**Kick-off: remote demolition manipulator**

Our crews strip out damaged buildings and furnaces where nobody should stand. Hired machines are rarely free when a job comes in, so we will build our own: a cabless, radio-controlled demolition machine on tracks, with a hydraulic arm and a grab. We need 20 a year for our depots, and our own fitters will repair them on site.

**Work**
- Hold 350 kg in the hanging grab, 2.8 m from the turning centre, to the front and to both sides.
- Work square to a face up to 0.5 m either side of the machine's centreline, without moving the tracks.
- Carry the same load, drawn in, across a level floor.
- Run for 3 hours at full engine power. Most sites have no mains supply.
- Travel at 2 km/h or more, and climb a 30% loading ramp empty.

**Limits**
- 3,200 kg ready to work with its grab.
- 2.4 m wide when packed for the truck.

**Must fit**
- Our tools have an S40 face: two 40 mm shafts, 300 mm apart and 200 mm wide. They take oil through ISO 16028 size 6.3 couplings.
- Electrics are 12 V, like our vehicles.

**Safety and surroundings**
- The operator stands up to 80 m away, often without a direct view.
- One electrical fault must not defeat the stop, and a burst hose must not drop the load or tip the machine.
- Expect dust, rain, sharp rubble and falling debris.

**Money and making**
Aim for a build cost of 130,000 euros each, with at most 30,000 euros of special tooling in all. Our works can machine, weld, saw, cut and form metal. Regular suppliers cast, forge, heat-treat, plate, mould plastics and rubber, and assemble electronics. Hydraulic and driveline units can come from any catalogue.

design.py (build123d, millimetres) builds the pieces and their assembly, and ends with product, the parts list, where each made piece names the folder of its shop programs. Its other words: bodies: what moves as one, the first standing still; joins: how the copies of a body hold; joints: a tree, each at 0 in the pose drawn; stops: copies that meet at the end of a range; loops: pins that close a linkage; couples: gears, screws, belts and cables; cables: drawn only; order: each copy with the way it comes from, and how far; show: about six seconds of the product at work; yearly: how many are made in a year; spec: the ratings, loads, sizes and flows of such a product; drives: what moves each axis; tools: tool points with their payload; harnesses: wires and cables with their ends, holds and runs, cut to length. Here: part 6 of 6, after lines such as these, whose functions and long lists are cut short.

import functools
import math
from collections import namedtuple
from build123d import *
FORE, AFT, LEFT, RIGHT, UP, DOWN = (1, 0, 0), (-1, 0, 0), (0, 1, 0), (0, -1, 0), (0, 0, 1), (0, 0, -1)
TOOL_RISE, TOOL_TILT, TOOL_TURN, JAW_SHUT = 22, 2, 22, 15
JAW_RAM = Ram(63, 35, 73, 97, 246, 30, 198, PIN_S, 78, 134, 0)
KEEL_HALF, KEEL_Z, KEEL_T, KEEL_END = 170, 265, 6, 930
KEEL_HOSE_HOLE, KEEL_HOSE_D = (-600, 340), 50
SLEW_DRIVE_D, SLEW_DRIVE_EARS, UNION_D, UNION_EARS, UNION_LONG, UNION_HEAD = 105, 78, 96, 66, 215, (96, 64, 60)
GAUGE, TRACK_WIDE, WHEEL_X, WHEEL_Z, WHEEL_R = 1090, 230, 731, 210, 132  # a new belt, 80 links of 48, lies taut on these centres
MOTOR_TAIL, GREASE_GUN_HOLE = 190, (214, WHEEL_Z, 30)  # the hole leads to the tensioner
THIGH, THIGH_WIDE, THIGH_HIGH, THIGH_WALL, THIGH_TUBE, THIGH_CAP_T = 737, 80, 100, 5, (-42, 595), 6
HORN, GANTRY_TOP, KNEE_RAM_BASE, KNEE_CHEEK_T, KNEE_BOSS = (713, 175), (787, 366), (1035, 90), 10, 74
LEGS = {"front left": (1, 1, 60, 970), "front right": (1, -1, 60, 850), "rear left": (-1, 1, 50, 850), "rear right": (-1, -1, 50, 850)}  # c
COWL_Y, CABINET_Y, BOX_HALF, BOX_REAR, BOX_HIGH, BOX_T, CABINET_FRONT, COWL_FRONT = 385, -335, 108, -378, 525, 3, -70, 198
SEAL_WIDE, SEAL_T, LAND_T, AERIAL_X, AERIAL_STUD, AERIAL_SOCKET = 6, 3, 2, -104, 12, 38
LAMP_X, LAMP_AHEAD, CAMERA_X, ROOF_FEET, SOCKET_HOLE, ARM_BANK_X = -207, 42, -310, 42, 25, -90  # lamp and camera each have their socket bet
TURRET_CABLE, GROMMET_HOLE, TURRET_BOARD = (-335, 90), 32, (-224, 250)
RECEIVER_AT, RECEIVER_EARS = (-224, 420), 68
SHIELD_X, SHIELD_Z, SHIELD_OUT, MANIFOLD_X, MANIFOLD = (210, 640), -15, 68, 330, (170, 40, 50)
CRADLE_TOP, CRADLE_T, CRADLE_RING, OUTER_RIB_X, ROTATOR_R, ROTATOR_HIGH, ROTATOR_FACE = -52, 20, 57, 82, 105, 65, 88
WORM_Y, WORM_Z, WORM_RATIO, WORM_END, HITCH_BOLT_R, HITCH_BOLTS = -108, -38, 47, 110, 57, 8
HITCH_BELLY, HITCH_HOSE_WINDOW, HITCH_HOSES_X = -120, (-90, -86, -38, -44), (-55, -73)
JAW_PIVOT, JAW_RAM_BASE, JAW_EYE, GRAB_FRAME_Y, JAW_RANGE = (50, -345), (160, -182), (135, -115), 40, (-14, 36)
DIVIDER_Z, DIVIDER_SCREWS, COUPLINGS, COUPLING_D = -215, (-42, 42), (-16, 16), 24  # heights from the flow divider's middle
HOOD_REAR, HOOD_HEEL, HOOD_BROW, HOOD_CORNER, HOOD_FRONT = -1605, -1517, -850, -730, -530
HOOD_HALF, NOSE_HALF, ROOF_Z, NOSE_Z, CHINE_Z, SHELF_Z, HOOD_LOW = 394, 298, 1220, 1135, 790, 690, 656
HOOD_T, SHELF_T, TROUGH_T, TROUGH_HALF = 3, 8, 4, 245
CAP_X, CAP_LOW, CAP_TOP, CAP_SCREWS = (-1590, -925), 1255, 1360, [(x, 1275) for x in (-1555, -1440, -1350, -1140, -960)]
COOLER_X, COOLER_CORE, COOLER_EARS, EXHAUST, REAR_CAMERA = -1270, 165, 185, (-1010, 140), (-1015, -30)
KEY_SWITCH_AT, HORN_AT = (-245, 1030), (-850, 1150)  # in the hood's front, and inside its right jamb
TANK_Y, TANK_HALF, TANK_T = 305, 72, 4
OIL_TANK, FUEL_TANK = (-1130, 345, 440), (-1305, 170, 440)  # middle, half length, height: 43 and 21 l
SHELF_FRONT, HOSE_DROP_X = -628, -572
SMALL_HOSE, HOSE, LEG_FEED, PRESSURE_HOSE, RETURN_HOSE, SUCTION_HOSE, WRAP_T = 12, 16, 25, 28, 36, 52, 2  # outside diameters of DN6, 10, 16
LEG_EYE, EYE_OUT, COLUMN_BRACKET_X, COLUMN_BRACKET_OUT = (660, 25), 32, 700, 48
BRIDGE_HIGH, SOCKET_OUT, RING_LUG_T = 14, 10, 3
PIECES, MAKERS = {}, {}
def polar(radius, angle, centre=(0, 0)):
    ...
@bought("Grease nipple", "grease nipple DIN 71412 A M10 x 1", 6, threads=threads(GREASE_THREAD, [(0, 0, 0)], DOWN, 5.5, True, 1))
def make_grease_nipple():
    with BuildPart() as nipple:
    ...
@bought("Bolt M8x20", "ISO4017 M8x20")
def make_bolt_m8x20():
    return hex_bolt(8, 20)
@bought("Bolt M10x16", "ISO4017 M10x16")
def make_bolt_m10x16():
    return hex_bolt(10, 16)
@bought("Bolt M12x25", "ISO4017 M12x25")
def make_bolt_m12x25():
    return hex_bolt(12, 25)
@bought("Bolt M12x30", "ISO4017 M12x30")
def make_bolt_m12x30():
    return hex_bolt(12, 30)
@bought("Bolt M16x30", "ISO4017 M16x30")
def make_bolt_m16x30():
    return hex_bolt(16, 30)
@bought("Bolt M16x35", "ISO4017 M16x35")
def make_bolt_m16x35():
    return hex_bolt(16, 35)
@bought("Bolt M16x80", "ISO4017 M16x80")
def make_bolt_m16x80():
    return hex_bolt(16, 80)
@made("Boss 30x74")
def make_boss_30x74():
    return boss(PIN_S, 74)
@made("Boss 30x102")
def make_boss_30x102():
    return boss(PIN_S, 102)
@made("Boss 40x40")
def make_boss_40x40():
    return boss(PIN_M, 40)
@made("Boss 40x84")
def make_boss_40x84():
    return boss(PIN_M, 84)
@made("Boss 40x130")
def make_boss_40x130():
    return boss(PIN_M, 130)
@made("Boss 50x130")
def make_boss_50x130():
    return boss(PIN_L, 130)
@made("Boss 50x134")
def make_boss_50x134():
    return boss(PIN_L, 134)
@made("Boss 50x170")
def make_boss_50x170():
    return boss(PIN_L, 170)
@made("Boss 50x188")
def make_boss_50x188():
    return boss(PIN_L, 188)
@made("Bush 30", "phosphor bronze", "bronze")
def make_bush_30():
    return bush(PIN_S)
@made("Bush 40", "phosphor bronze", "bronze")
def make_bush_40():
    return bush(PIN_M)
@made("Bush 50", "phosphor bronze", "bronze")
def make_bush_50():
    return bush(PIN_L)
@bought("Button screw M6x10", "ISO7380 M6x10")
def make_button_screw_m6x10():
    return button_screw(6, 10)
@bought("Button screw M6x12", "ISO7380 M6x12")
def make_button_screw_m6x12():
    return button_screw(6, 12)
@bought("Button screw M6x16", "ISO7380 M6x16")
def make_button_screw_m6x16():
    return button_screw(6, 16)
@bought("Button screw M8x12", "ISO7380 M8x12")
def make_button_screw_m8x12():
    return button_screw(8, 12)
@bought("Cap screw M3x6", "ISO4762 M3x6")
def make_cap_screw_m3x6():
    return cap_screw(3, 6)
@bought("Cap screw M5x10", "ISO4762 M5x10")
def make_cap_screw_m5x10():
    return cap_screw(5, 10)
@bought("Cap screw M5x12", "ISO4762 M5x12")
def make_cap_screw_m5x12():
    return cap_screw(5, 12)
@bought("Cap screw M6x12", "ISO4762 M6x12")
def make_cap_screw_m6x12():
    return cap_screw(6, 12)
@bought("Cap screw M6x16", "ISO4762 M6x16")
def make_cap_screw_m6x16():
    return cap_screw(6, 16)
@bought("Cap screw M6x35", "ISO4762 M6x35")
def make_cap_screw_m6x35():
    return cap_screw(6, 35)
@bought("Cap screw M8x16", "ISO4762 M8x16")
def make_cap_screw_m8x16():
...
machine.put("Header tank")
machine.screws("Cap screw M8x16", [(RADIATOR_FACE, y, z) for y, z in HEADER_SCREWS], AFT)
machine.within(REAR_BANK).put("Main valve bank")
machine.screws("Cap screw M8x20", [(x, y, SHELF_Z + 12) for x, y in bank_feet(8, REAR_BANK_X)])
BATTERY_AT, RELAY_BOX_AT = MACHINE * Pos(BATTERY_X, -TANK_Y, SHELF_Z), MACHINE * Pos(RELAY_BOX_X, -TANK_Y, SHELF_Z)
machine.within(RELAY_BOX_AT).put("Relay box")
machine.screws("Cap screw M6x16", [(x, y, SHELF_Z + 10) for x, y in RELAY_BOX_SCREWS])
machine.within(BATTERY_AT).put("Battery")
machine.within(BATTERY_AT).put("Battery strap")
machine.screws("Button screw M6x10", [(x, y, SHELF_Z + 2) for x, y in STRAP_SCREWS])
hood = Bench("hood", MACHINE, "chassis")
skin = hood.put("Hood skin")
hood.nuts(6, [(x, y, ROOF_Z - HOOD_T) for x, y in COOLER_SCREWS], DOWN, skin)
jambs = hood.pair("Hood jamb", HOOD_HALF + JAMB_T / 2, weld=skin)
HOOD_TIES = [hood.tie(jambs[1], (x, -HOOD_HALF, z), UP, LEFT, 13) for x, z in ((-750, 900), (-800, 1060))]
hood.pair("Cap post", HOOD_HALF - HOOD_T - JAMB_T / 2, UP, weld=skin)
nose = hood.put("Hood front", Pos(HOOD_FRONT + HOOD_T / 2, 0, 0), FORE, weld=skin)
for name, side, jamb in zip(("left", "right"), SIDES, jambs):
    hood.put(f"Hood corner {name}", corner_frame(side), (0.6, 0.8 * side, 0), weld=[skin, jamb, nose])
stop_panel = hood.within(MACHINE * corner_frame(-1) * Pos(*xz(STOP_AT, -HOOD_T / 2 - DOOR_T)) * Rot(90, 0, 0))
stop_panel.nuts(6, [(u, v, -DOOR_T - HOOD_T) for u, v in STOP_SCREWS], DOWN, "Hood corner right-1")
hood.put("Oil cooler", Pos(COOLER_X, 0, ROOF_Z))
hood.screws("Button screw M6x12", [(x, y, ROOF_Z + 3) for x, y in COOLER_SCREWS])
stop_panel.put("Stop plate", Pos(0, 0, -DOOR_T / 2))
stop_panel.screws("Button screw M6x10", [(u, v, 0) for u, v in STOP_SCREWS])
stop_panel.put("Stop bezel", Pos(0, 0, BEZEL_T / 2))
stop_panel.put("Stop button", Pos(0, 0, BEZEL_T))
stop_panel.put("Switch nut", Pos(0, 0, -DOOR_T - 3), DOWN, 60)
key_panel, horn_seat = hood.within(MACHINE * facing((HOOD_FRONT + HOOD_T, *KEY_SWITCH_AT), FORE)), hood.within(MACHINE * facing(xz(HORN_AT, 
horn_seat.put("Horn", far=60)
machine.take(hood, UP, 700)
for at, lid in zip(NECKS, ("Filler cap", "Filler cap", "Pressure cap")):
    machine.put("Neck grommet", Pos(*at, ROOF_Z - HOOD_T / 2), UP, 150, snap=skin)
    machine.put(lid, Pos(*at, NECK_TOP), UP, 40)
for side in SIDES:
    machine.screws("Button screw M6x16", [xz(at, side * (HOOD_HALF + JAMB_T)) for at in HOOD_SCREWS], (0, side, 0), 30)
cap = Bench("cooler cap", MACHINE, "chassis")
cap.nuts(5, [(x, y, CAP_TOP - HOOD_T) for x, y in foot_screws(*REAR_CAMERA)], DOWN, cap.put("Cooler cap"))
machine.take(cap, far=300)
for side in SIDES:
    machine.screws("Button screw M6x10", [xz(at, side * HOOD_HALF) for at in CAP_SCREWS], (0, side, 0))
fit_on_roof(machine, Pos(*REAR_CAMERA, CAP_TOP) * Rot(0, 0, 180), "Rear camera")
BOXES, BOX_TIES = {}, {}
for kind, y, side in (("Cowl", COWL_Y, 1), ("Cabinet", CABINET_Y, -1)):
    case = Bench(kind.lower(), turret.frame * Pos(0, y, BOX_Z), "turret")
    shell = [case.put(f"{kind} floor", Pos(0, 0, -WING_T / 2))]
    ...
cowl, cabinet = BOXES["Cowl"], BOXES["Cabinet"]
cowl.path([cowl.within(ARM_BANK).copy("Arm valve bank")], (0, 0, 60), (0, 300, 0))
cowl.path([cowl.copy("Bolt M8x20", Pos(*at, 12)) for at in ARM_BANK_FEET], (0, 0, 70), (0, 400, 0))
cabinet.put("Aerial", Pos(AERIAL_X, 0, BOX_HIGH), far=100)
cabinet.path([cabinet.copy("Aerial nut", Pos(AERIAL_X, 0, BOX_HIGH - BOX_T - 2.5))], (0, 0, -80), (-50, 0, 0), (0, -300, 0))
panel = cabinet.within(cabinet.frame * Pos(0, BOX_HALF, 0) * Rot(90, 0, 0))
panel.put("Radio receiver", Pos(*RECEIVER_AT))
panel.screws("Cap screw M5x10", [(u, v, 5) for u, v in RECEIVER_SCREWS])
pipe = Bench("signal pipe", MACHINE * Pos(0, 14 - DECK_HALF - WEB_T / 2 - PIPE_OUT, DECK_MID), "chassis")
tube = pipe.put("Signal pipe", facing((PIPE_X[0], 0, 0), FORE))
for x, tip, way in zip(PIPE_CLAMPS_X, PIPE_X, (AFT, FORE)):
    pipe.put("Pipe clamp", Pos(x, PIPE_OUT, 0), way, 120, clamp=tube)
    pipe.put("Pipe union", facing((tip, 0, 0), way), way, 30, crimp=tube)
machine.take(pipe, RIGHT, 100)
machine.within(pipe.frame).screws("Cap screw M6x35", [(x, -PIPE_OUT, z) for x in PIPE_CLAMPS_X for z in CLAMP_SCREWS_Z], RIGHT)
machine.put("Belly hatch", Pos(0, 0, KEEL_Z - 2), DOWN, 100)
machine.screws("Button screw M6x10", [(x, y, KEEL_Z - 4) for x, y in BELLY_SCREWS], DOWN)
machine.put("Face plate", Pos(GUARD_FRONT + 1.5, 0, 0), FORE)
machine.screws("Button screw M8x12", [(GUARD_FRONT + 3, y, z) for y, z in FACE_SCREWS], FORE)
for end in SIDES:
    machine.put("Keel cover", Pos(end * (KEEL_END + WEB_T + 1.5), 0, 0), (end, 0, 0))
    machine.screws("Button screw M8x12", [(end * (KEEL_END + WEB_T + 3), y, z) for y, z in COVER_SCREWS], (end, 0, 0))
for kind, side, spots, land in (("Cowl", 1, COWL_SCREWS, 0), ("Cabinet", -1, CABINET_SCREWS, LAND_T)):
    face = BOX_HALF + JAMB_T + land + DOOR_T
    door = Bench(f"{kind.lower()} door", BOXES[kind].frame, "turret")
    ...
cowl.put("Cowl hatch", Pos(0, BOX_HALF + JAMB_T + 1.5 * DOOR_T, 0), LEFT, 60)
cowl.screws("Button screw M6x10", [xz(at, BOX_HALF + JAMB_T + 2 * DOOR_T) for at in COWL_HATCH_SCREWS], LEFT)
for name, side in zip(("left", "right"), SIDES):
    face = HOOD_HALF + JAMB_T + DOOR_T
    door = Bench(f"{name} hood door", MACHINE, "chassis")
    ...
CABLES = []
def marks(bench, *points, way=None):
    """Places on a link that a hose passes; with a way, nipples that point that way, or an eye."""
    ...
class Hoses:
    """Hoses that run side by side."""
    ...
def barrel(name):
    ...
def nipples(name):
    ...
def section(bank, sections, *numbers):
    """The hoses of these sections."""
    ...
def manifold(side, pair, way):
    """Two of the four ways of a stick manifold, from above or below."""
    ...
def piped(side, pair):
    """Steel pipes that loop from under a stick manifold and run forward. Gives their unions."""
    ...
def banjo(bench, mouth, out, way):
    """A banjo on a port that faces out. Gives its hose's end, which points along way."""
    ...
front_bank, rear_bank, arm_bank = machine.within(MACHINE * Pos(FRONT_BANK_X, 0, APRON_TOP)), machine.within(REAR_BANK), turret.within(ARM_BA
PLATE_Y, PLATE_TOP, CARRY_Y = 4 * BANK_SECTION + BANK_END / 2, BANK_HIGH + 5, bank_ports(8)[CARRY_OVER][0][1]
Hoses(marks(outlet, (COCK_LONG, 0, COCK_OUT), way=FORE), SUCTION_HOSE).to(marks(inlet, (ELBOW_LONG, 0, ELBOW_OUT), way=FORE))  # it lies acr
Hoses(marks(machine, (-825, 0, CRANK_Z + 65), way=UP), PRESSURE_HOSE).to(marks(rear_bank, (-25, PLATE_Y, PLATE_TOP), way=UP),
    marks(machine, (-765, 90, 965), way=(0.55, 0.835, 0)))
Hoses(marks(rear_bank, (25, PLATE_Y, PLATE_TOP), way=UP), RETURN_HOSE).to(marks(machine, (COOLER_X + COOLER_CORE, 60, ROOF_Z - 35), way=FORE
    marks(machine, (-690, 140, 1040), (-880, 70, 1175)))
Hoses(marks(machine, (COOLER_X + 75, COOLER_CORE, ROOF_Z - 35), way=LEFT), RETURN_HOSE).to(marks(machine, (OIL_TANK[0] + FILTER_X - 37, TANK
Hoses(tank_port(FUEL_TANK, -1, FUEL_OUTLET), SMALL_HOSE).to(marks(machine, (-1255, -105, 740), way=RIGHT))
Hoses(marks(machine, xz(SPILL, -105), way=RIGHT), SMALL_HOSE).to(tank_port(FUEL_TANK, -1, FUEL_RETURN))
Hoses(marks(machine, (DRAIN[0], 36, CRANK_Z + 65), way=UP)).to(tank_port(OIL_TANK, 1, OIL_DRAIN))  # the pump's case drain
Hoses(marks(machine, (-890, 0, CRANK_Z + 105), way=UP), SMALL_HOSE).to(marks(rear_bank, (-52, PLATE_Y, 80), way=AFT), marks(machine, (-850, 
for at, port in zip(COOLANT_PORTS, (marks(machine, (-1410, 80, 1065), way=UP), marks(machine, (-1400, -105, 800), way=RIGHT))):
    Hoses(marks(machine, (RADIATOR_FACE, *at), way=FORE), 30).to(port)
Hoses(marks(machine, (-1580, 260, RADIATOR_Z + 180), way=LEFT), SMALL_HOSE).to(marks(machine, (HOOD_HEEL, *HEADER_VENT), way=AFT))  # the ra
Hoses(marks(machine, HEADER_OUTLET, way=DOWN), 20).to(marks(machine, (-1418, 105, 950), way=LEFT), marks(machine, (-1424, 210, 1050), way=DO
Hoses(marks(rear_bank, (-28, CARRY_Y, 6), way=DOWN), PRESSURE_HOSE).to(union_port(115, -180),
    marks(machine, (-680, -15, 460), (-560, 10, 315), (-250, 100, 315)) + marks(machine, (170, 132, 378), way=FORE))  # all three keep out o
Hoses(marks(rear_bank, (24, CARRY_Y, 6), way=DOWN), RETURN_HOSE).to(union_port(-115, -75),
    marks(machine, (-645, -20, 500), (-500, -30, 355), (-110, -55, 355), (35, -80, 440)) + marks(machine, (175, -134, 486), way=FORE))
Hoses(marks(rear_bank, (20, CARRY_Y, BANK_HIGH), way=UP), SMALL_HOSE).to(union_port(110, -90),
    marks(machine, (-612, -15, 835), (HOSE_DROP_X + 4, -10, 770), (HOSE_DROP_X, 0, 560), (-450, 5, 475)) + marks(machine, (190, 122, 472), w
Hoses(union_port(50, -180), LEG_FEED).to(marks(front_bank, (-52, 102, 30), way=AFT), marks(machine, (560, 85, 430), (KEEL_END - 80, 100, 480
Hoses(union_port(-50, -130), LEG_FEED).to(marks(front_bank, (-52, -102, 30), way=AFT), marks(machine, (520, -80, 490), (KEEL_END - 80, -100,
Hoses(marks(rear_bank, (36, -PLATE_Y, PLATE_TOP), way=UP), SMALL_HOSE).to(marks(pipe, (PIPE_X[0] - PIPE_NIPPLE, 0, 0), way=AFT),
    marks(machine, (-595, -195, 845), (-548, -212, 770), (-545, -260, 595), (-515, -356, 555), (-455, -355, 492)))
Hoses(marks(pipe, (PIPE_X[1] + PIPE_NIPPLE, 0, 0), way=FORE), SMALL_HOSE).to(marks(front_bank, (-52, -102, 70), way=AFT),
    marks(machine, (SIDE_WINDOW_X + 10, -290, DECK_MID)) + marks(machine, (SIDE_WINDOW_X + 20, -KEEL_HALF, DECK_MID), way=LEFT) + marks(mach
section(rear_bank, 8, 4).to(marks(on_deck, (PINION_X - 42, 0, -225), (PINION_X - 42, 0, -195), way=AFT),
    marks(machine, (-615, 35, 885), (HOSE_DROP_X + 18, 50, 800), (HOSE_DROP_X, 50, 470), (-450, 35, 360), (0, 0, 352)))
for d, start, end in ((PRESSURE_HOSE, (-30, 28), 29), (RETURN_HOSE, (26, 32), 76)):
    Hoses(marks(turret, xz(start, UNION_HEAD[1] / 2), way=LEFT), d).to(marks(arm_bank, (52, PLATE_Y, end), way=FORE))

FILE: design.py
Hoses(marks(turret, (UNION_HEAD[0] / 2, 10, 40), way=FORE), SMALL_HOSE).to(marks(arm_bank, (30, PLATE_Y, PLATE_TOP), way=UP), marks(turret, (102, 62, 45), (108, 230, 160), (95, 305, 215)))

# ---- Tracks; each motor's case drains straight into the tank
for side, number, (y, z), down in ((1, 5, TRAVEL_DRAINS[0], (-610, 215, 1010)), (-1, 2, TRAVEL_DRAINS[1], (-590, 100, 1070))):
    drain = Hoses(marks(machine, (sum(OIL_TANK[:2]) + SMALL_PORT.deep + SMALL_PORT.ferrule, TANK_Y + y, SHELF_Z + SHELF_T + z), way=FORE))
    drain.via(marks(machine, down) + marks(machine, (HOSE_DROP_X + 24, side * 110, 900), way=DOWN))
    work = section(rear_bank, 8, number).via(marks(machine, (-622, side * 80, 880)), toward=Vector(spot(MACHINE, (HOSE_DROP_X, side * 105, 800))))
    Hoses(work.routes + drain.routes).to(marks(machine, *[(-WHEEL_X + x, side * (GAUGE / 2 - MOTOR_TAIL), WHEEL_Z + 25) for x in (-30, 0, 30)], way=(0, -side, 0)),
        marks(machine, (HOSE_DROP_X + 8, side * 105, 790), (HOSE_DROP_X - 10, side * 90, 440))
        + marks(machine, xz(KEEL_HOSE_HOLE, side * KEEL_HALF), way=(0, side, 0)) + marks(machine, (-660, side * 255, 280)))

# ---- Legs
for name, (end, side, _, _) in LEGS.items():
    arm, thigh, cheeks = LEG_LINKS[name]
    out = -end * side  # the leg's side toward the machine's end
    eye = xz(LEG_EYE, out * (THIGH_WIDE / 2 + KNEE_CHEEK_T + EYE_OUT))
    thigh.put("Leg hose eye", Pos(*eye) * Rot(-90 * out, 0, 0), (0, out, 0), weld=cheeks[out < 0])
    if end > 0:
        lift, knee = section(front_bank, 4, 2 if side > 0 else 1), section(front_bank, 4, 3 if side > 0 else 0)
        to_lift = (marks(machine, (1170, side * 85, 635), way=(*polar(1, side * 70), 0)) + marks(GUARD_EYES[side], (-10, 0, 0), way=FORE) + marks(machine, (1150, side * 325, 692))
                   + marks(arm, (230, out * 70, 245), (205, -out * 85, 275), (325, -out * 105, 300)))  # the loop pays out as the leg swings aft
        to_knee = marks(machine, (1115, side * 140, 640), (1020, side * 310, 655)) + marks(arm, (380, out * 135, 190))
    else:
        lift, knee = section(rear_bank, 8, 6 if side > 0 else 1), section(rear_bank, 8, 7 if side > 0 else 0)
        to_lift = marks(machine, (-625, side * 160, 920), (-565, side * 240, 790), (-570, side * 310, 590)) + marks(arm, (150, -out * 210, 170), (330, -out * 70, 290))
        to_knee = marks(machine, (-640, side * 205, 875), (-612, side * 262, 770), (-625, side * 335, 605)) + marks(arm, (150, -out * 90, 125), (310, out * 85, 120))
    first = 1 if end > 0 else 3
    lift.to(nipples(f"{name} lift"),
        to_lift + marks(barrel(f"{name} lift"), (130, 0, 128)), (first, len(to_lift)))
    along = marks(thigh, (170, out * 105, -10), (420, out * 100, -150)) + marks(thigh, eye, way=FORE) + marks(thigh, (930, out * 90, 50))
    knee.to(nipples(f"{name} knee"),
        to_knee + along + marks(barrel(f"{name} knee"), (-5, out * 90, 25), (55, out * 25, 90)), (first, len(to_knee) + 3))

# ---- Column and shoulder; the two column cylinders share one section through tees
section(arm_bank, 8, 7).to(nipples("column left"),
    marks(turret, (-10, 355, 255), (-50, 270, 250), (20, 222, 200)) + marks(barrel("column left"), (110, 82, -20), (250, 35, -110)), (2, 4))
section(arm_bank, 8, 7).to(nipples("column right"),
    marks(turret, (-25, 370, 290), (-95, 270, 250), (-70, 160, 100), (-50, -100, 80), (30, -225, 170))
                            + marks(barrel("column right"), (130, -90, -20), (260, -35, -110)), (4, 6))
section(arm_bank, 8, 6).to(nipples("shoulder"),
    marks(turret, (-35, 360, 320), (-55, 270, 310), (60, 232, 300), (270, 222, 270), (345, 105, 285)) + marks(barrel("shoulder"), (330, 10, -130)), (2, 5))

# ---- Right bundle: wrist and rotator
wrist_feed, rotator_feed = section(arm_bank, 8, 4, 5).via(
    marks(turret, (-90, 365, 330), (-80, 270, 368), (80, 230, 380), (320, 220, 430)) + marks(column, (760, 75, -390)) + marks(boom, (110, -100, -310), (310, -125, -195), (490, -120, 45), (640, -120, 270)),
    (4, 7)).split(2, 2)
rotator_feed.to(manifold(-1, 1, UP),
    marks(head, (0, -150, 400)) + marks(stick, (120, -125, 350), (330, -90, 200)), (0, 2))
wrist_feed.to(manifold(-1, 0, DOWN),
    marks(head, (-20, -190, 300), (170, -190, 60)) + marks(stick, (130, -140, -170), (260, -90, -165)), (0, 2))
Hoses(manifold(-1, 0, UP)).to(nipples("wrist"),
    marks(stick, (290, -125, 130), (380, -130, 300), (540, -30, 290)), (0, 2))
Hoses(piped(-1, 1)).to(marks(gearbox, *[(WORM_END + x, WORM_Y, WORM_Z + 52) for x in (40, 70)], way=UP),
    marks(stick, (700, -100, -150), (830, -140, -310), (1020, -165, -270), (1075, -165, -20), (1240, -160, 130)) + marks(wrist, (200, -135, 30)), (0, 5))

# ---- Left bundle: offset, elbow, tilt and jaws
offset_feed, onward = section(arm_bank, 8, 0, 1, 2, 3).via(
    marks(turret, (-190, 350, 280), (-200, 230, 360)) + marks(column, (400, 70, 190)) + marks(column, COLUMN_GUIDE, way=FORE) + marks(column, (920, 30, 180)), (1, 4)).split(2, 6)
offset_feed.to(nipples("offset"),
    marks(neck, (-40, 190, 60), (90, 300, -20)) + marks(barrel("offset"), (150, 0, 115)))
elbow_feed, tool_feed = onward.via(marks(neck, (20, 140, 150)) + marks(boom, (195, 330, 110), (340, 330, -140), (500, 310, -260), (670, 290, -150)), (0, 3)).split(2, 4)
elbow_feed.to(nipples("elbow"),
    marks(head, (-310, 160, 120), (-400, 90, 290)) + marks(barrel("elbow"), (-280, 10, 115)))
tool_feed.to(manifold(1, 0, UP) + manifold(1, 1, UP),
    marks(head, (-215, 270, 115), (0, 180, 320)) + marks(stick, (140, 125, 330), (280, 105, 280), (MANIFOLD_X, 95, 150)), (2, 4))
Hoses(piped(1, 0)).to(nipples("tilt"),
    marks(stick, (700, 125, -185), (900, 230, -300), (1230, 310, -200)) + marks(wrist, (20, 365, 30), (90, 352, 180)) + marks(barrel("tilt"), (-222, 0, 112)), (0, 4))
Hoses(piped(1, 1)).to(marks(gearbox, *[(2 - ROTATOR_R, y, -35) for y in (-18, 18)], way=AFT),
    marks(stick, (720, 60, -170), (860, 50, -440), (1080, 30, -440)), (0, 2))

# ---- From the rotator's swivel over two quick couplings to the flow divider, and on to the jaw cylinders
for port, x, z, out in zip(((-14, -14), (-16, 12)), HITCH_HOSES_X, COUPLINGS, (-217, -172)):
    Hoses(marks(grab, (*port, 0), way=DOWN), SMALL_HOSE).to(marks(grab, (0, -GRAB_FRAME_Y - COUPLING_LONG, DIVIDER_Z + z), way=RIGHT),
        marks(grab, (x + 30, port[1] - 8, -50)) + marks(grab, (x, -HITCH_IN, -65), way=RIGHT) + marks(grab, (2 * x / 3, out, (DIVIDER_Z + z - 65) / 2), way=DOWN))
for name, end in (("front jaw", 1), ("rear jaw", -1)):  # both hoses bow past the cylinder's pin and run down its barrel, so that its swing only bends them
    base, gland = [banjo(barrel(name), port["from"], out, xz(polar(1, turn))) for port, out, turn in zip(ram_threads(JAW_RAM), (UP, LEFT), (180, 165))]
    Hoses(banjo(grab, (-end * 14, end * 9 - 4, DIVIDER_Z + DIVIDER_TOP), UP, (end, 0, 0)), SMALL_HOSE).to(base, marks(grab, (end * 56, end * 9 - 4, -153), way=(end, 0, 0)))
    Hoses(marks(grab, (end * DIVIDER_HALF, -end * 10 - 4, DIVIDER_Z + 20), way=(end, 0, 0)), SMALL_HOSE).to(gland, marks(grab, (end * 104, -end * 29, -211)))


# ======================================================================== Wiring
HARNESSES = []
POWER, SIGNAL = "1 mm2 flex", "0.75 mm2 flex"
M12_SUPPLY = (1, 3)  # plus and 0 V of an A-coded four-pin socket, IEC 61076-2-101


def plug(bench, on, kind, at, out, row=FORE):
    return {"on": on, "by": kind, "at": spot(bench.frame, at), "out": heading(bench.frame, out), "row": heading(bench.frame, row)}


def header(ref):
    return {"board": "Control board-1", "ref": ref}


def led(bench, *points):
    return [spot(bench.frame, at) for at in points]


def harness(name, after, ends, runs, wires, holds=None, **more):
    """Wires in a braided sleeve."""
    HARNESSES.append({"name": name, "after": after, "ends": ends, "holds": holds or {}, "wires": wires, **more,
                      "runs": [{"via": run, "cover": "braid"} if len(wires) > 1 else run for run in runs]})


def feed(plus, minus, source, first, load, size, amps, pins=(1, 2)):
    """Supply and return, from two neighbouring pins to two pins of the load."""
    return [[plus, f"{source}.{first}", f"{load}.{pins[0]}", f"{size} red", amps], [minus, f"{source}.{first + 1}", f"{load}.{pins[1]}", f"{size} black", amps]]


def bus(source, first, load):
    """One stretch of the CAN line, to pins 3 and 4. It runs from the engine through box, banks, slip ring and board to the arm's bank, and is terminated at both ends."""
    return {"kind": "2x0.5 twisted-pair CAN cable", "d": 5, "from": source, "to": load, "cores": [["CANH", str(first), "3", "yellow", 0.1], ["CANL", str(first + 1), "4", "green", 0.1]]}


def ring_ways(source, first, load):
    """Ways 5 to 8 of the slip ring."""
    ways = (("STOP1", f"{SIGNAL} white", 0.2), ("STOP2", f"{SIGNAL} grey", 0.2), ("VALVE", f"{POWER} orange", 4), ("GND", f"{POWER} brown", 4))
    return [[net, f"{source}.{first + k}", f"{load}.{5 + k}", *rest] for k, (net, *rest) in enumerate(ways)]


battery, relay_box = machine.within(BATTERY_AT), machine.within(RELAY_BOX_AT)
for name, net, wire, amps, length, start, end in (
        ("Battery lead", "BAT", "25 mm2 flex red", 60, 370, (battery, "Battery-1", BATTERY_POSTS[1], LEFT), (relay_box, "Relay box-1", RELAY_STUDS[0], LEFT)),
        ("Starter lead", "BAT", "25 mm2 flex red", 60, 480, (machine, "Diesel engine-1", STARTER_POST, FORE), (relay_box, "Relay box-1", Vector(RELAY_STUDS[0]) + (0, 0, RING_LUG_T), (0.6, 0.8, 0))),
        ("Earth lead", "GND", "25 mm2 flex black", 60, 275, (battery, "Battery-1", BATTERY_POSTS[0], LEFT), (machine, "Diesel engine-1", EARTH_POSTS[0], RIGHT)),
        ("Box earth", "GND", "10 mm2 flex black", 35, 445, (machine, "Diesel engine-1", EARTH_POSTS[1], FORE), (relay_box, "Relay box-1", RELAY_STUDS[1], LEFT))):
    harness(name, "Relay box-1", {key: plug(bench, on, "ring M8", at, out, UP) | ({"after": on} if bench is battery else {})
                                  for key, (bench, on, at, out) in zip("ab", (start, end))}, [["a", length, "b"]], [[net, "a.1", "b.1", wire, amps]])

harness("Engine bay", "@hood",
        {"box": plug(relay_box, "Relay box-1", "Deutsch 12", RELAY_SOCKETS[0], UP, LEFT) | {"keyed": "key A, grey"},
         "engine": plug(machine, "Diesel engine-1", "Deutsch 6", ENGINE_SOCKET, FORE, UP), "fan": plug(machine, "Oil cooler-1", "Deutsch 2", FAN_SOCKET, DOWN, LEFT),
         "camera": plug(machine, "Rear camera-1", "M12 4", (*REAR_CAMERA, CAP_TOP - 15), DOWN), "horn": plug(horn_seat, "Horn-1", "Superseal 2", (0, 0, HORN_LONG), UP)},
        [["box", 90, "low"], ["low", 175, "high"], ["high", 150, "horn"], ["high", 460, "engine"], ["high", 490, "fan"], ["high", 640, *led(machine, (-980, -60, 1170)), "camera"]],
        feed("IGN", "GND", "box", 1, "engine", POWER, 5) + [["START COIL", "box.5", "engine.5", f"{SIGNAL} white", 0.3], ["GLOW COIL", "box.6", "engine.6", f"{SIGNAL} blue", 0.3]]
        + feed("FAN", "GND", "box", 7, "fan", "1.5 mm2 flex", 7.5) + feed("CAMERA", "GND", "box", 9, "camera", SIGNAL, 0.7, M12_SUPPLY) + feed("HORN", "GND", "box", 11, "horn", SIGNAL, 3),
        dict(zip(("low", "high"), HOOD_TIES)), cables=[bus("box", 3, "engine")])
harness("Stop and key", "@hood",
        {"box": plug(relay_box, "Relay box-1", "Deutsch 6", RELAY_SOCKETS[2], UP, LEFT), "stop": plug(stop_panel, "Stop button-1", "lead", (0, 10, -35), LEFT),
         "key": plug(machine, "Key switch-1", "lead", (HOOD_FRONT - 35, KEY_SWITCH_AT[0], KEY_SWITCH_AT[1] - 10), DOWN)},
        [["box", 160, "stop"], ["box", 270, "key"]],
        feed("STOP1", "STOP1 BACK", "box", 1, "stop", SIGNAL, 0.2) + feed("STOP2", "STOP2 BACK", "box", 3, "stop", SIGNAL, 0.2, (3, 4)) + feed("KEY", "KEY BACK", "box", 5, "key", SIGNAL, 0.5))

harness("Chassis", "@power pack",
        {"box": plug(relay_box, "Relay box-1", "Deutsch 12", RELAY_SOCKETS[1], UP, LEFT) | {"keyed": "key B, black", "after": "Relay box-1"},
         "rear": plug(rear_bank, "Main valve bank-1", "Deutsch 6", bank_socket(8), UP) | {"keyed": "black housing", "after": "Main valve bank-1"},
         "front": plug(front_bank, "Leg valve bank-1", "Deutsch 6", bank_socket(4), UP), "ring": plug(on_deck, "Union body-1", "Deutsch 8", UNION_SOCKET, FORE, LEFT)},
        [["box", 345, *led(machine, (-755, -200, 900)), "fork"], ["fork", 235, "rear"], ["fork", 185, "trough"], ["trough", 460, *led(machine, (-660, -80, 560), (-570, -65, 460)), "aft"], ["aft", 450, "middle"], ["middle", 450, "fore"],
         ["fore", 435, *led(machine, (600, -70, 420), (520, 0, 335)), "ring"], ["fore", 370, "nose"], ["nose", 395, *led(machine, (930, -40, 480), (1030, -100, 600)), "front"]],
        feed("+12V", "GND", "box", 1, "ring", POWER, 5) + ring_ways("box", 3, "ring") + feed("VALVE", "GND", "box", 7, "rear", POWER, 5) + feed("VALVE", "GND", "box", 11, "front", POWER, 3),
        {"fork": {"at": spot(MACHINE, (-835, -120, 760)), "along": DOWN}, "trough": TROUGH_TIE, "nose": NOSE_TIE, **dict(zip(("aft", "middle", "fore"), CHASSIS_TIES))},
        cables=[bus("box", 9, "rear"), bus("rear", 5, "front"), bus("front", 5, "ring")])

LAMP_SOCKET, CAMERA_SOCKET = (LAMP_X, 0, BOX_HIGH - 18), (CAMERA_X, 0, BOX_HIGH - 15)
harness("Turret", "Radio receiver-1",
        {"J1": header("J1"), "J3": header("J3"), "J5": header("J5") | {"keyed": "yellow housing"}, "J7": header("J7") | {"keyed": "blue housing"},
         "ring": plug(turret, "Union spindle-1", "Deutsch 8", SPINDLE_SOCKET, RIGHT) | {"after": "Torque plate-1"},
         "bank": plug(arm_bank, "Arm valve bank-1", "Deutsch 4", bank_socket(8), UP), "lamp": plug(cowl, "Work lamp-1", "Deutsch 2", LAMP_SOCKET, DOWN),
         "camera": plug(cowl, "Camera-1", "M12 4", CAMERA_SOCKET, DOWN)},
        [["J1", 145, "cabinet"], ["J3", 175, "cabinet"], ["J5", 220, "cabinet"], ["J7", 250, "cabinet"], ["cabinet", 370, *led(cabinet, xz(TURRET_CABLE, BOX_HALF)), "right"],
         ["right", 430, *led(turret, (-345, -140, 25), (-260, -165, 25), (-110, -170, 25)), "lug"], ["lug", 155, *led(turret, (22, -125, 36)), "ring"], ["right", 145, "left"], ["left", 410, *led(cowl, xz(TURRET_CABLE, -BOX_HALF)), "cowl"],
         ["cowl", 130, "bank"], ["cowl", 400, "lamp"], ["cowl", 320, "camera"]],
        feed("+12V", "GND", "ring", 1, "J1", POWER, 5) + ring_ways("ring", 5, "J1")
        + feed("VALVE", "GND", "J3", 1, "bank", SIGNAL, 4) + feed("+12L", "LAMP", "J5", 1, "lamp", SIGNAL, 1.5) + feed("+12F", "GND", "J7", 1, "camera", SIGNAL, 0.7, M12_SUPPLY),
        {**BOX_TIES, **dict(zip(("left", "right", "lug"), TURRET_TIES))}, cables=[bus("ring", 3, "J1"), bus("J3", 3, "bank")])

harness("Receiver", "Radio receiver-1", {"J2": header("J2"), "radio": plug(panel, "Radio receiver-1", "M12 8", (*RECEIVER_AT, 48 + SOCKET_OUT), UP)}, [["J2", 200, "radio"]],
        feed("+12F", "GND", "J2", 1, "radio", SIGNAL, 0.3) + [["RUN1", "J2.5", "radio.5", f"{SIGNAL} white", 0.1], ["RUN2", "J2.6", "radio.6", f"{SIGNAL} grey", 0.1]],
        cables=[bus("J2", 3, "radio")])
harness("Aerial", "Radio receiver-1",
        {"aerial": plug(cabinet, "Aerial-1", "lead", (AERIAL_X, 0, BOX_HIGH - 14), DOWN), "radio": plug(panel, "Radio receiver-1", "SMA", (RECEIVER_AT[0] + AERIAL_SOCKET, RECEIVER_AT[1], 48 + SOCKET_OUT), UP)},
        [["aerial", 190, "radio"]], [], cables=[{"kind": "coax", "d": 2.8, "from": "aerial", "to": "radio"}])
harness("Right lamp", "Control board-1", {"J4": header("J4"), "lamp": plug(cabinet, "Work lamp-2", "Deutsch 2", LAMP_SOCKET, DOWN)}, [["J4", 240, "lamp"]],
        feed("+12L", "LAMP", "J4", 1, "lamp", SIGNAL, 1.5))
harness("Right camera", "Radio receiver-1", {"J6": header("J6"), "camera": plug(cabinet, "Camera-2", "M12 4", CAMERA_SOCKET, DOWN)}, [["J6", 235, "camera"]],
        feed("+12F", "GND", "J6", 1, "camera", SIGNAL, 0.7, M12_SUPPLY))

def copies(piece):
    return [place * MAKERS[piece]() for place in PLACES[piece]]


if __name__ == "__main__":
    assembly = Compound(children=[
        *copies("Under plate"),  # Under plate
        *copies("Tie bridge"),  # Tie bridge
        *copies("Chassis web"),  # Chassis web
        *copies("Deck plate"),  # Deck plate
        *copies("Swing stop"),  # Swing stop
        *copies("Chassis side"),  # Chassis side
        *copies("Keel"),  # Keel
        *copies("Chassis end"),  # Chassis end
        *copies("Keel end"),  # Keel end
        *copies("Cross tube"),  # Cross tube
        *copies("Cross flange"),  # Cross flange
        *copies("Slew seat"),  # Slew seat
        *copies("Pack bearer"),  # Pack bearer
        *copies("Front apron"),  # Front apron
        *copies("Front guard"),  # Front guard
        *copies("Guard ear"),  # Guard ear
        *copies("Hose grommet"),  # Hose grommet
        *copies("Track beam"),  # Track beam
        *copies("Track skirt"),  # Track skirt
        *copies("Track bulkhead"),  # Track bulkhead
        *copies("Idler rail"),  # Idler rail
        *copies("Idler guide"),  # Idler guide
        *copies("Track skid"),  # Track skid
        *copies("Track pad"),  # Track pad
        *copies("Motor plate"),  # Motor plate
        *copies("Yoke bridge"),  # Yoke bridge
        *copies("Yoke arm"),  # Yoke arm
        *copies("Track tensioner"),  # Track tensioner
        *copies("Tensioner ram"),  # Tensioner ram
        *copies("Bolt M16x35"),  # Bolt M16x35
        *copies("Idler wheel"),  # Idler wheel
        *copies("Idler axle"),  # Idler axle
        *copies("Bolt M16x30"),  # Bolt M16x30
        *copies("Track cover"),  # Track cover
        *copies("Button screw M6x16"),  # Button screw M6x16
        *copies("Travel motor"),  # Travel motor
        *copies("Travel hub"),  # Travel hub
        *copies("Cap screw M10x40"),  # Cap screw M10x40
        *copies("Sprocket"),  # Sprocket
        *copies("Cap screw M10x35"),  # Cap screw M10x35
        *copies("Track belt"),  # Track belt
        *copies("Roller wheel"),  # Roller wheel
        *copies("Roller axle"),  # Roller axle
        *copies("Bolt M12x30"),  # Bolt M12x30
        *copies("Swing flange"),  # Swing flange
        *copies("Swing web"),  # Swing web
        *copies("Hip cheek"),  # Hip cheek
        *copies("Thigh tube"),  # Thigh tube
        *copies("Thigh cap"),  # Thigh cap
        *copies("Boss 30x102"),  # Boss 30x102
        *copies("Knee cheek"),  # Knee cheek
        *copies("Bush 30"),  # Bush 30
        *copies("Shin tube"),  # Shin tube
        *copies("Shin collar"),  # Shin collar
        *copies("Shin cheek"),  # Shin cheek
        *copies("Boss 30x74"),  # Boss 30x74
        *copies("Foot sole"),  # Foot sole
        *copies("Foot ear"),  # Foot ear
        *copies("Plain pin 70x138"),  # Plain pin 70x138
        *copies("Circlip 70"),  # Circlip 70
        *copies("Cap screw M8x16"),  # Cap screw M8x16
        *copies("Swing lock pin"),  # Swing lock pin
        *copies("Pin 30x138"),  # Pin 30x138
        *copies("Pin 40x138"),  # Pin 40x138
        *copies("Cap screw M6x12"),  # Cap screw M6x12
        *copies("Grease nipple"),  # Grease nipple
        *copies("Leg cylinder barrel"),  # Leg cylinder barrel
        *copies("Leg cylinder rod"),  # Leg cylinder rod
        *copies("Leg cylinder valve"),  # Leg cylinder valve
        *copies("Pin 40x120"),  # Pin 40x120
        *copies("Pin 40x100"),  # Pin 40x100
        *copies("Pin 30x100"),  # Pin 30x100
        *copies("Knee cylinder barrel"),  # Knee cylinder barrel
        *copies("Knee cylinder rod"),  # Knee cylinder rod
        *copies("Knee cylinder valve"),  # Knee cylinder valve
        *copies("Pin 30x72"),  # Pin 30x72
        *copies("Sliding leg"),  # Sliding leg
        *copies("Leg lock pin"),  # Leg lock pin
        *copies("Plain pin 20x76"),  # Plain pin 20x76
        *copies("Leg valve bank"),  # Leg valve bank
        *copies("Cap screw M8x20"),  # Cap screw M8x20
        *copies("Slew drive"),  # Slew drive
        *copies("Slew drive shaft"),  # Slew drive shaft
        *copies("Union body"),  # Union body
        *copies("Union spindle"),  # Union spindle
        *copies("Slew pinion"),  # Slew pinion
        *copies("Pinion washer"),  # Pinion washer
        *copies("Bolt M12x25"),  # Bolt M12x25
        *copies("Slew gear ring"),  # Slew gear ring
        *copies("Slew outer ring"),  # Slew outer ring
        *copies("Bolt M16x80"),  # Bolt M16x80
        *copies("Turret plate"),  # Turret plate
        *copies("Column lug"),  # Column lug
        *copies("Turret ram lug"),  # Turret ram lug
        *copies("Turret kerb"),  # Turret kerb
        *copies("Wing rib"),  # Wing rib
        *copies("Cap screw M16x50"),  # Cap screw M16x50
        *copies("Torque plate"),  # Torque plate
        *copies("Column front"),  # Column front
        *copies("Shoulder ram lug"),  # Shoulder ram lug
        *copies("Column side"),  # Column side
        *copies("Column back"),  # Column back
        *copies("Column hose eye"),  # Column hose eye
        *copies("Boss 50x170"),  # Boss 50x170
        *copies("Column sleeve"),  # Column sleeve
        *copies("Shoulder collar"),  # Shoulder collar
        *copies("Bush 50"),  # Bush 50
        *copies("Pin 50x206"),  # Pin 50x206
        *copies("Column cylinder barrel"),  # Column cylinder barrel
        *copies("Column cylinder rod"),  # Column cylinder rod
        *copies("Column cylinder valve"),  # Column cylinder valve
        *copies("Pin 40x82"),  # Pin 40x82
        *copies("Column axle"),  # Column axle
        *copies("Axle cap"),  # Axle cap
        *copies("Set screw"),  # Set screw
        *copies("Fork web"),  # Fork web
        *copies("Fork plate"),  # Fork plate
        *copies("Neck cheek"),  # Neck cheek
        *copies("Boss 50x134"),  # Boss 50x134
        *copies("Shoulder cylinder barrel"),  # Shoulder cylinder barrel
        *copies("Shoulder cylinder rod"),  # Shoulder cylinder rod
        *copies("Shoulder cylinder valve"),  # Shoulder cylinder valve
        *copies("Pin 40x140"),  # Pin 40x140
        *copies("Boom flange"),  # Boom flange
        *copies("Boom doubler"),  # Boom doubler
        *copies("Boom web"),  # Boom web
        *copies("Offset lug"),  # Offset lug
        *copies("Boss 50x188"),  # Boss 50x188
        *copies("Pin 50x234"),  # Pin 50x234
        *copies("Head cheek"),  # Head cheek
        *copies("Tie spacer"),  # Tie spacer
        *copies("Trunnion collar"),  # Trunnion collar
        *copies("Tie bar"),  # Tie bar
        *copies("Boss 40x84"),  # Boss 40x84
        *copies("Bush 40"),  # Bush 40
        *copies("Offset cylinder barrel"),  # Offset cylinder barrel
        *copies("Offset cylinder rod"),  # Offset cylinder rod
        *copies("Offset cylinder valve"),  # Offset cylinder valve
        *copies("Pin 40x234"),  # Pin 40x234
        *copies("Pin 40x66"),  # Pin 40x66
        *copies("Stick belly"),  # Stick belly
        *copies("Stick side"),  # Stick side
        *copies("Stick top"),  # Stick top
        *copies("Boss 50x130"),  # Boss 50x130
        *copies("Boss 40x130"),  # Boss 40x130
        *copies("Hose shield"),  # Hose shield
        *copies("Pipe hanger"),  # Pipe hanger
        *copies("Stick manifold"),  # Stick manifold
        *copies("Cap screw M8x50"),  # Cap screw M8x50
        *copies("Pin 50x176"),  # Pin 50x176
        *copies("Elbow cylinder barrel"),  # Elbow cylinder barrel
        *copies("Elbow cylinder rod"),  # Elbow cylinder rod
        *copies("Elbow cylinder valve"),  # Elbow cylinder valve
        *copies("Elbow trunnion"),  # Elbow trunnion
        *copies("Plain pin 40x120"),  # Plain pin 40x120
        *copies("Wrist floor"),  # Wrist floor
        *copies("Wrist cheek"),  # Wrist cheek
        *copies("Wrist bridge"),  # Wrist bridge
        *copies("Tilt lug"),  # Tilt lug
        *copies("Tilt bracket"),  # Tilt bracket
        *copies("Pin 40x166"),  # Pin 40x166
        *copies("Coupler plate"),  # Coupler plate
        *copies("Boss 40x40"),  # Boss 40x40
        *copies("Wrist cylinder barrel"),  # Wrist cylinder barrel
        *copies("Wrist cylinder rod"),  # Wrist cylinder rod
        *copies("Wrist cylinder valve"),  # Wrist cylinder valve
        *copies("Side link"),  # Side link
        *copies("Link pin"),  # Link pin
        *copies("Circlip 40"),  # Circlip 40
        *copies("Knuckle pin"),  # Knuckle pin
        *copies("Cradle plate"),  # Cradle plate
        *copies("Cradle rib"),  # Cradle rib
        *copies("Cradle end rib"),  # Cradle end rib
        *copies("Rotator worm"),  # Rotator worm
        *copies("Rotator wheel"),  # Rotator wheel
        *copies("Rotator housing"),  # Rotator housing
        *copies("Cap screw M16x40"),  # Cap screw M16x40
        *copies("Rotator motor"),  # Rotator motor
        *copies("Rotator motor shaft"),  # Rotator motor shaft
        *copies("Cap screw M12x30"),  # Cap screw M12x30
        *copies("Hitch plate"),  # Hitch plate
        *copies("Hitch cheek"),  # Hitch cheek
        *copies("Hitch nose"),  # Hitch nose
        *copies("Wedge draw bar"),  # Wedge draw bar
        *copies("Hitch wedge"),  # Hitch wedge
        *copies("Wedge key"),  # Wedge key
        *copies("Castle nut M12"),  # Castle nut M12
        *copies("Draw screw"),  # Draw screw
        *copies("Spring pin 3x16"),  # Spring pin 3x16
        *copies("Hitch safety pin"),  # Hitch safety pin
        *copies("Tilt cylinder barrel"),  # Tilt cylinder barrel
        *copies("Tilt cylinder rod"),  # Tilt cylinder rod
        *copies("Tilt cylinder valve"),  # Tilt cylinder valve
        *copies("Trunnion pin"),  # Trunnion pin
        *copies("Pin 30x76"),  # Pin 30x76
        *copies("Grab top"),  # Grab top
        *copies("Grab ear"),  # Grab ear
        *copies("Grab frame"),  # Grab frame
        *copies("Grab rib"),  # Grab rib
        *copies("Flow divider"),  # Flow divider
        *copies("Cap screw M8x25"),  # Cap screw M8x25
        *copies("Quick coupling"),  # Quick coupling
        *copies("Jaw back"),  # Jaw back
        *copies("Jaw lip"),  # Jaw lip
        *copies("Jaw tooth"),  # Jaw tooth
        *copies("Jaw side"),  # Jaw side
        *copies("Jaw cylinder barrel"),  # Jaw cylinder barrel
        *copies("Jaw cylinder rod"),  # Jaw cylinder rod
        *copies("Pin 30x110"),  # Pin 30x110
        *copies("Pin 30x166"),  # Pin 30x166
        *copies("Plain pin 40x224"),  # Plain pin 40x224
        *copies("Concrete block"),  # Concrete block
        *copies("Pack trough"),  # Pack trough
        *copies("Weld nut M6"),  # Weld nut M6
        *copies("Pack shelf"),  # Pack shelf
        *copies("Battery frame"),  # Battery frame
        *copies("Trough end"),  # Trough end
        *copies("Pack tail"),  # Pack tail
        *copies("Engine mount"),  # Engine mount
        *copies("Bolt M10x16"),  # Bolt M10x16
        *copies("Diesel engine"),  # Diesel engine
        *copies("Cap screw M10x25"),  # Cap screw M10x25
        *copies("Radiator"),  # Radiator
        *copies("Header tank"),  # Header tank
        *copies("Belt hatch"),  # Belt hatch
        *copies("Heat shield"),  # Heat shield
        *copies("Button screw M8x12"),  # Button screw M8x12
        *copies("Pump"),  # Pump
        *copies("Cap screw M12x35"),  # Cap screw M12x35
        *copies("Oil tank floor"),  # Oil tank floor
        *copies("Oil tank wrap"),  # Oil tank wrap
        *copies("Oil tank side"),  # Oil tank side
        *copies("Oil tank port side"),  # Oil tank port side
        *copies("Filler neck"),  # Filler neck
        *copies("Weld socket M18"),  # Weld socket M18
        *copies("Drain plug"),  # Drain plug
        *copies("Weld socket M48"),  # Weld socket M48
        *copies("Suction cock"),  # Suction cock
        *copies("Hose fitting DN38"),  # Hose fitting DN38
        *copies("Hose fitting DN10"),  # Hose fitting DN10
        *copies("Filter pad"),  # Filter pad
        *copies("Return filter"),  # Return filter
        *copies("Cap screw M6x16"),  # Cap screw M6x16
        *copies("Fuel tank floor"),  # Fuel tank floor
        *copies("Fuel tank wrap"),  # Fuel tank wrap
        *copies("Fuel tank end"),  # Fuel tank end
        *copies("Fuel tank side"),  # Fuel tank side
        *copies("Fuel tank port side"),  # Fuel tank port side
        *copies("Hose fitting DN6"),  # Hose fitting DN6
        *copies("Main valve bank"),  # Main valve bank
        *copies("Relay box"),  # Relay box
        *copies("Battery"),  # Battery
        *copies("Battery strap"),  # Battery strap
        *copies("Button screw M6x10"),  # Button screw M6x10
        *copies("Hood skin"),  # Hood skin
        *copies("Hood jamb"),  # Hood jamb
        *copies("Cap post"),  # Cap post
        *copies("Hood front"),  # Hood front
        *copies("Hood corner left"),  # Hood corner left
        *copies("Hood corner right"),  # Hood corner right
        *copies("Oil cooler"),  # Oil cooler
        *copies("Button screw M6x12"),  # Button screw M6x12
        *copies("Stop plate"),  # Stop plate
        *copies("Stop bezel"),  # Stop bezel
        *copies("Stop button"),  # Stop button
        *copies("Switch nut"),  # Switch nut
        *copies("Key switch"),  # Key switch
        *copies("Horn"),  # Horn
        *copies("Neck grommet"),  # Neck grommet
        *copies("Filler cap"),  # Filler cap
        *copies("Pressure cap"),  # Pressure cap
        *copies("Cooler cap"),  # Cooler cap
        *copies("Weld nut M5"),  # Weld nut M5
        *copies("Camera"),  # Camera
        *copies("Rear camera"),  # Rear camera
        *copies("Roof gasket"),  # Roof gasket
        *copies("Cap screw M5x12"),  # Cap screw M5x12
        *copies("Cowl floor"),  # Cowl floor
        *copies("Cowl shell"),  # Cowl shell
        *copies("Cowl cleat"),  # Cowl cleat
        *copies("Cowl back"),  # Cowl back
        *copies("Cowl jamb"),  # Cowl jamb
        *copies("Grommet"),  # Grommet
        *copies("Bolt M8x20"),  # Bolt M8x20
        *copies("Work lamp"),  # Work lamp
        *copies("Work lamp lens"),  # Work lamp lens
        *copies("Cabinet floor"),  # Cabinet floor
        *copies("Cabinet shell"),  # Cabinet shell
        *copies("Cabinet rear"),  # Cabinet rear
        *copies("Cabinet back"),  # Cabinet back
        *copies("Cabinet jamb"),  # Cabinet jamb
        *copies("Cabinet land"),  # Cabinet land
        *copies("Cabinet seal"),  # Cabinet seal
        *copies("Breather drain"),  # Breather drain
        *copies("Cable seal"),  # Cable seal
        *copies("Arm valve bank"),  # Arm valve bank
        *copies("Aerial"),  # Aerial
        *copies("Aerial nut"),  # Aerial nut
        *copies("Standoff"),  # Standoff
        *copies("Control board"),  # Control board
        *copies("Cap screw M3x6"),  # Cap screw M3x6
        *copies("Radio receiver"),  # Radio receiver
        *copies("Cap screw M5x10"),  # Cap screw M5x10
        *copies("Signal pipe"),  # Signal pipe
        *copies("Pipe clamp"),  # Pipe clamp
        *copies("Pipe union"),  # Pipe union
        *copies("Cap screw M6x35"),  # Cap screw M6x35
        *copies("Belly hatch"),  # Belly hatch
        *copies("Face plate"),  # Face plate
        *copies("Keel cover"),  # Keel cover
        *copies("Cowl door"),  # Cowl door
        *copies("Cabinet door"),  # Cabinet door
        *copies("Cowl hatch"),  # Cowl hatch
        *copies("Hood door"),  # Hood door
        *copies("Service hatch"),  # Service hatch
        *copies("Leg hose eye"),  # Leg hose eye
    ])

product = {
    "name": "ROIN R-300 remote-controlled tracked demolition manipulator",
    "yearly": 20,
    "pieces": {name: PIECES[name] for name in PLACES},
    "bodies": BODIES, "joins": JOINS, "joints": JOINTS, "loops": LOOPS, "couples": COUPLES, "stops": STOPS, "drives": DRIVES,
    # It reaches out with its full load only on its legs; on its tracks it carries that load with the column back and the arm drawn in
    "tools": [{"on": "Hitch plate-1", "at": spot(hitch.frame, GRIP), "payload_kg": 350}],
    # Rails, all 12 V from the 45 Ah battery and the 60 A alternator:
    #   BAT, never switched, joins battery, alternator, starter and glow plugs on one stud, 25 mm2, 60 A and 200 A while it cranks, so the alternator can't lose the battery.
    #   The engine's own relays switch starter and glow plugs, and the harness feeds only their coils.
    # The others come through the relay box's fuses and its contactor, so the key switch stops engine and valves:
    #   FAN 7.5 A, HORN 3 A and CAMERA 0.7 A in the engine bay's harness;
    #   +12V, 5 A, through the slip ring to the control board, which clamps it at 26 V and fuses +12L (lamps, 3 A) and +12F (receiver and cameras, 1.8 A);
    #   IGN, 5 A, from the safety relay to the fuel solenoid;
    #   VALVE, 12 A, from the safety relay to the dump valve and the three valve banks, whose CAN actuators work every cylinder and motor.
    # STOP1 (12 V) and STOP2 (0 V) each run from a relay of the board through the slip ring and a contact of the stop button to the safety relay.
    # Either one, or a short between them, cuts VALVE and IGN. The safety relay restarts only once both have opened, and the board reads both and VALVE back.
    "cables": CABLES,  # the oil, fuel and coolant hoses, the stick's pipes and the wrap, with end fittings only at the tanks and in the grab
    "harnesses": HARNESSES,
    "order": machine.steps,
    "show": [{"move": {**{f"{leg} lift": 44 if "rear" in leg else 25 for leg in LEGS}, **{f"{leg} knee": 15 for leg in LEGS}}, "seconds": 0.8},
             {"move": {"left track": 200, "right track": 200}, "seconds": 0.9, "steady": True},
             {"move": {f"{leg} {axis}": 0 for leg in LEGS for axis in ("lift", "knee")}, "seconds": 0.8},
             {"move": {"slew": 45, "column": 14, "offset": -45, "rotator": 70}, "seconds": 1.5},
             {"move": {"shoulder": -22, "elbow": -40, "wrist": 26, "tilt": 26, "rotator": -TOOL_TURN}, "seconds": 1.5},
             {"move": {"front jaw": -26, "rear jaw": -26}, "seconds": 0.5},
             {"move": {"block": 200}, "seconds": 0.3}],
    "spec": {"grams": 2930000, "volts": 12},
}
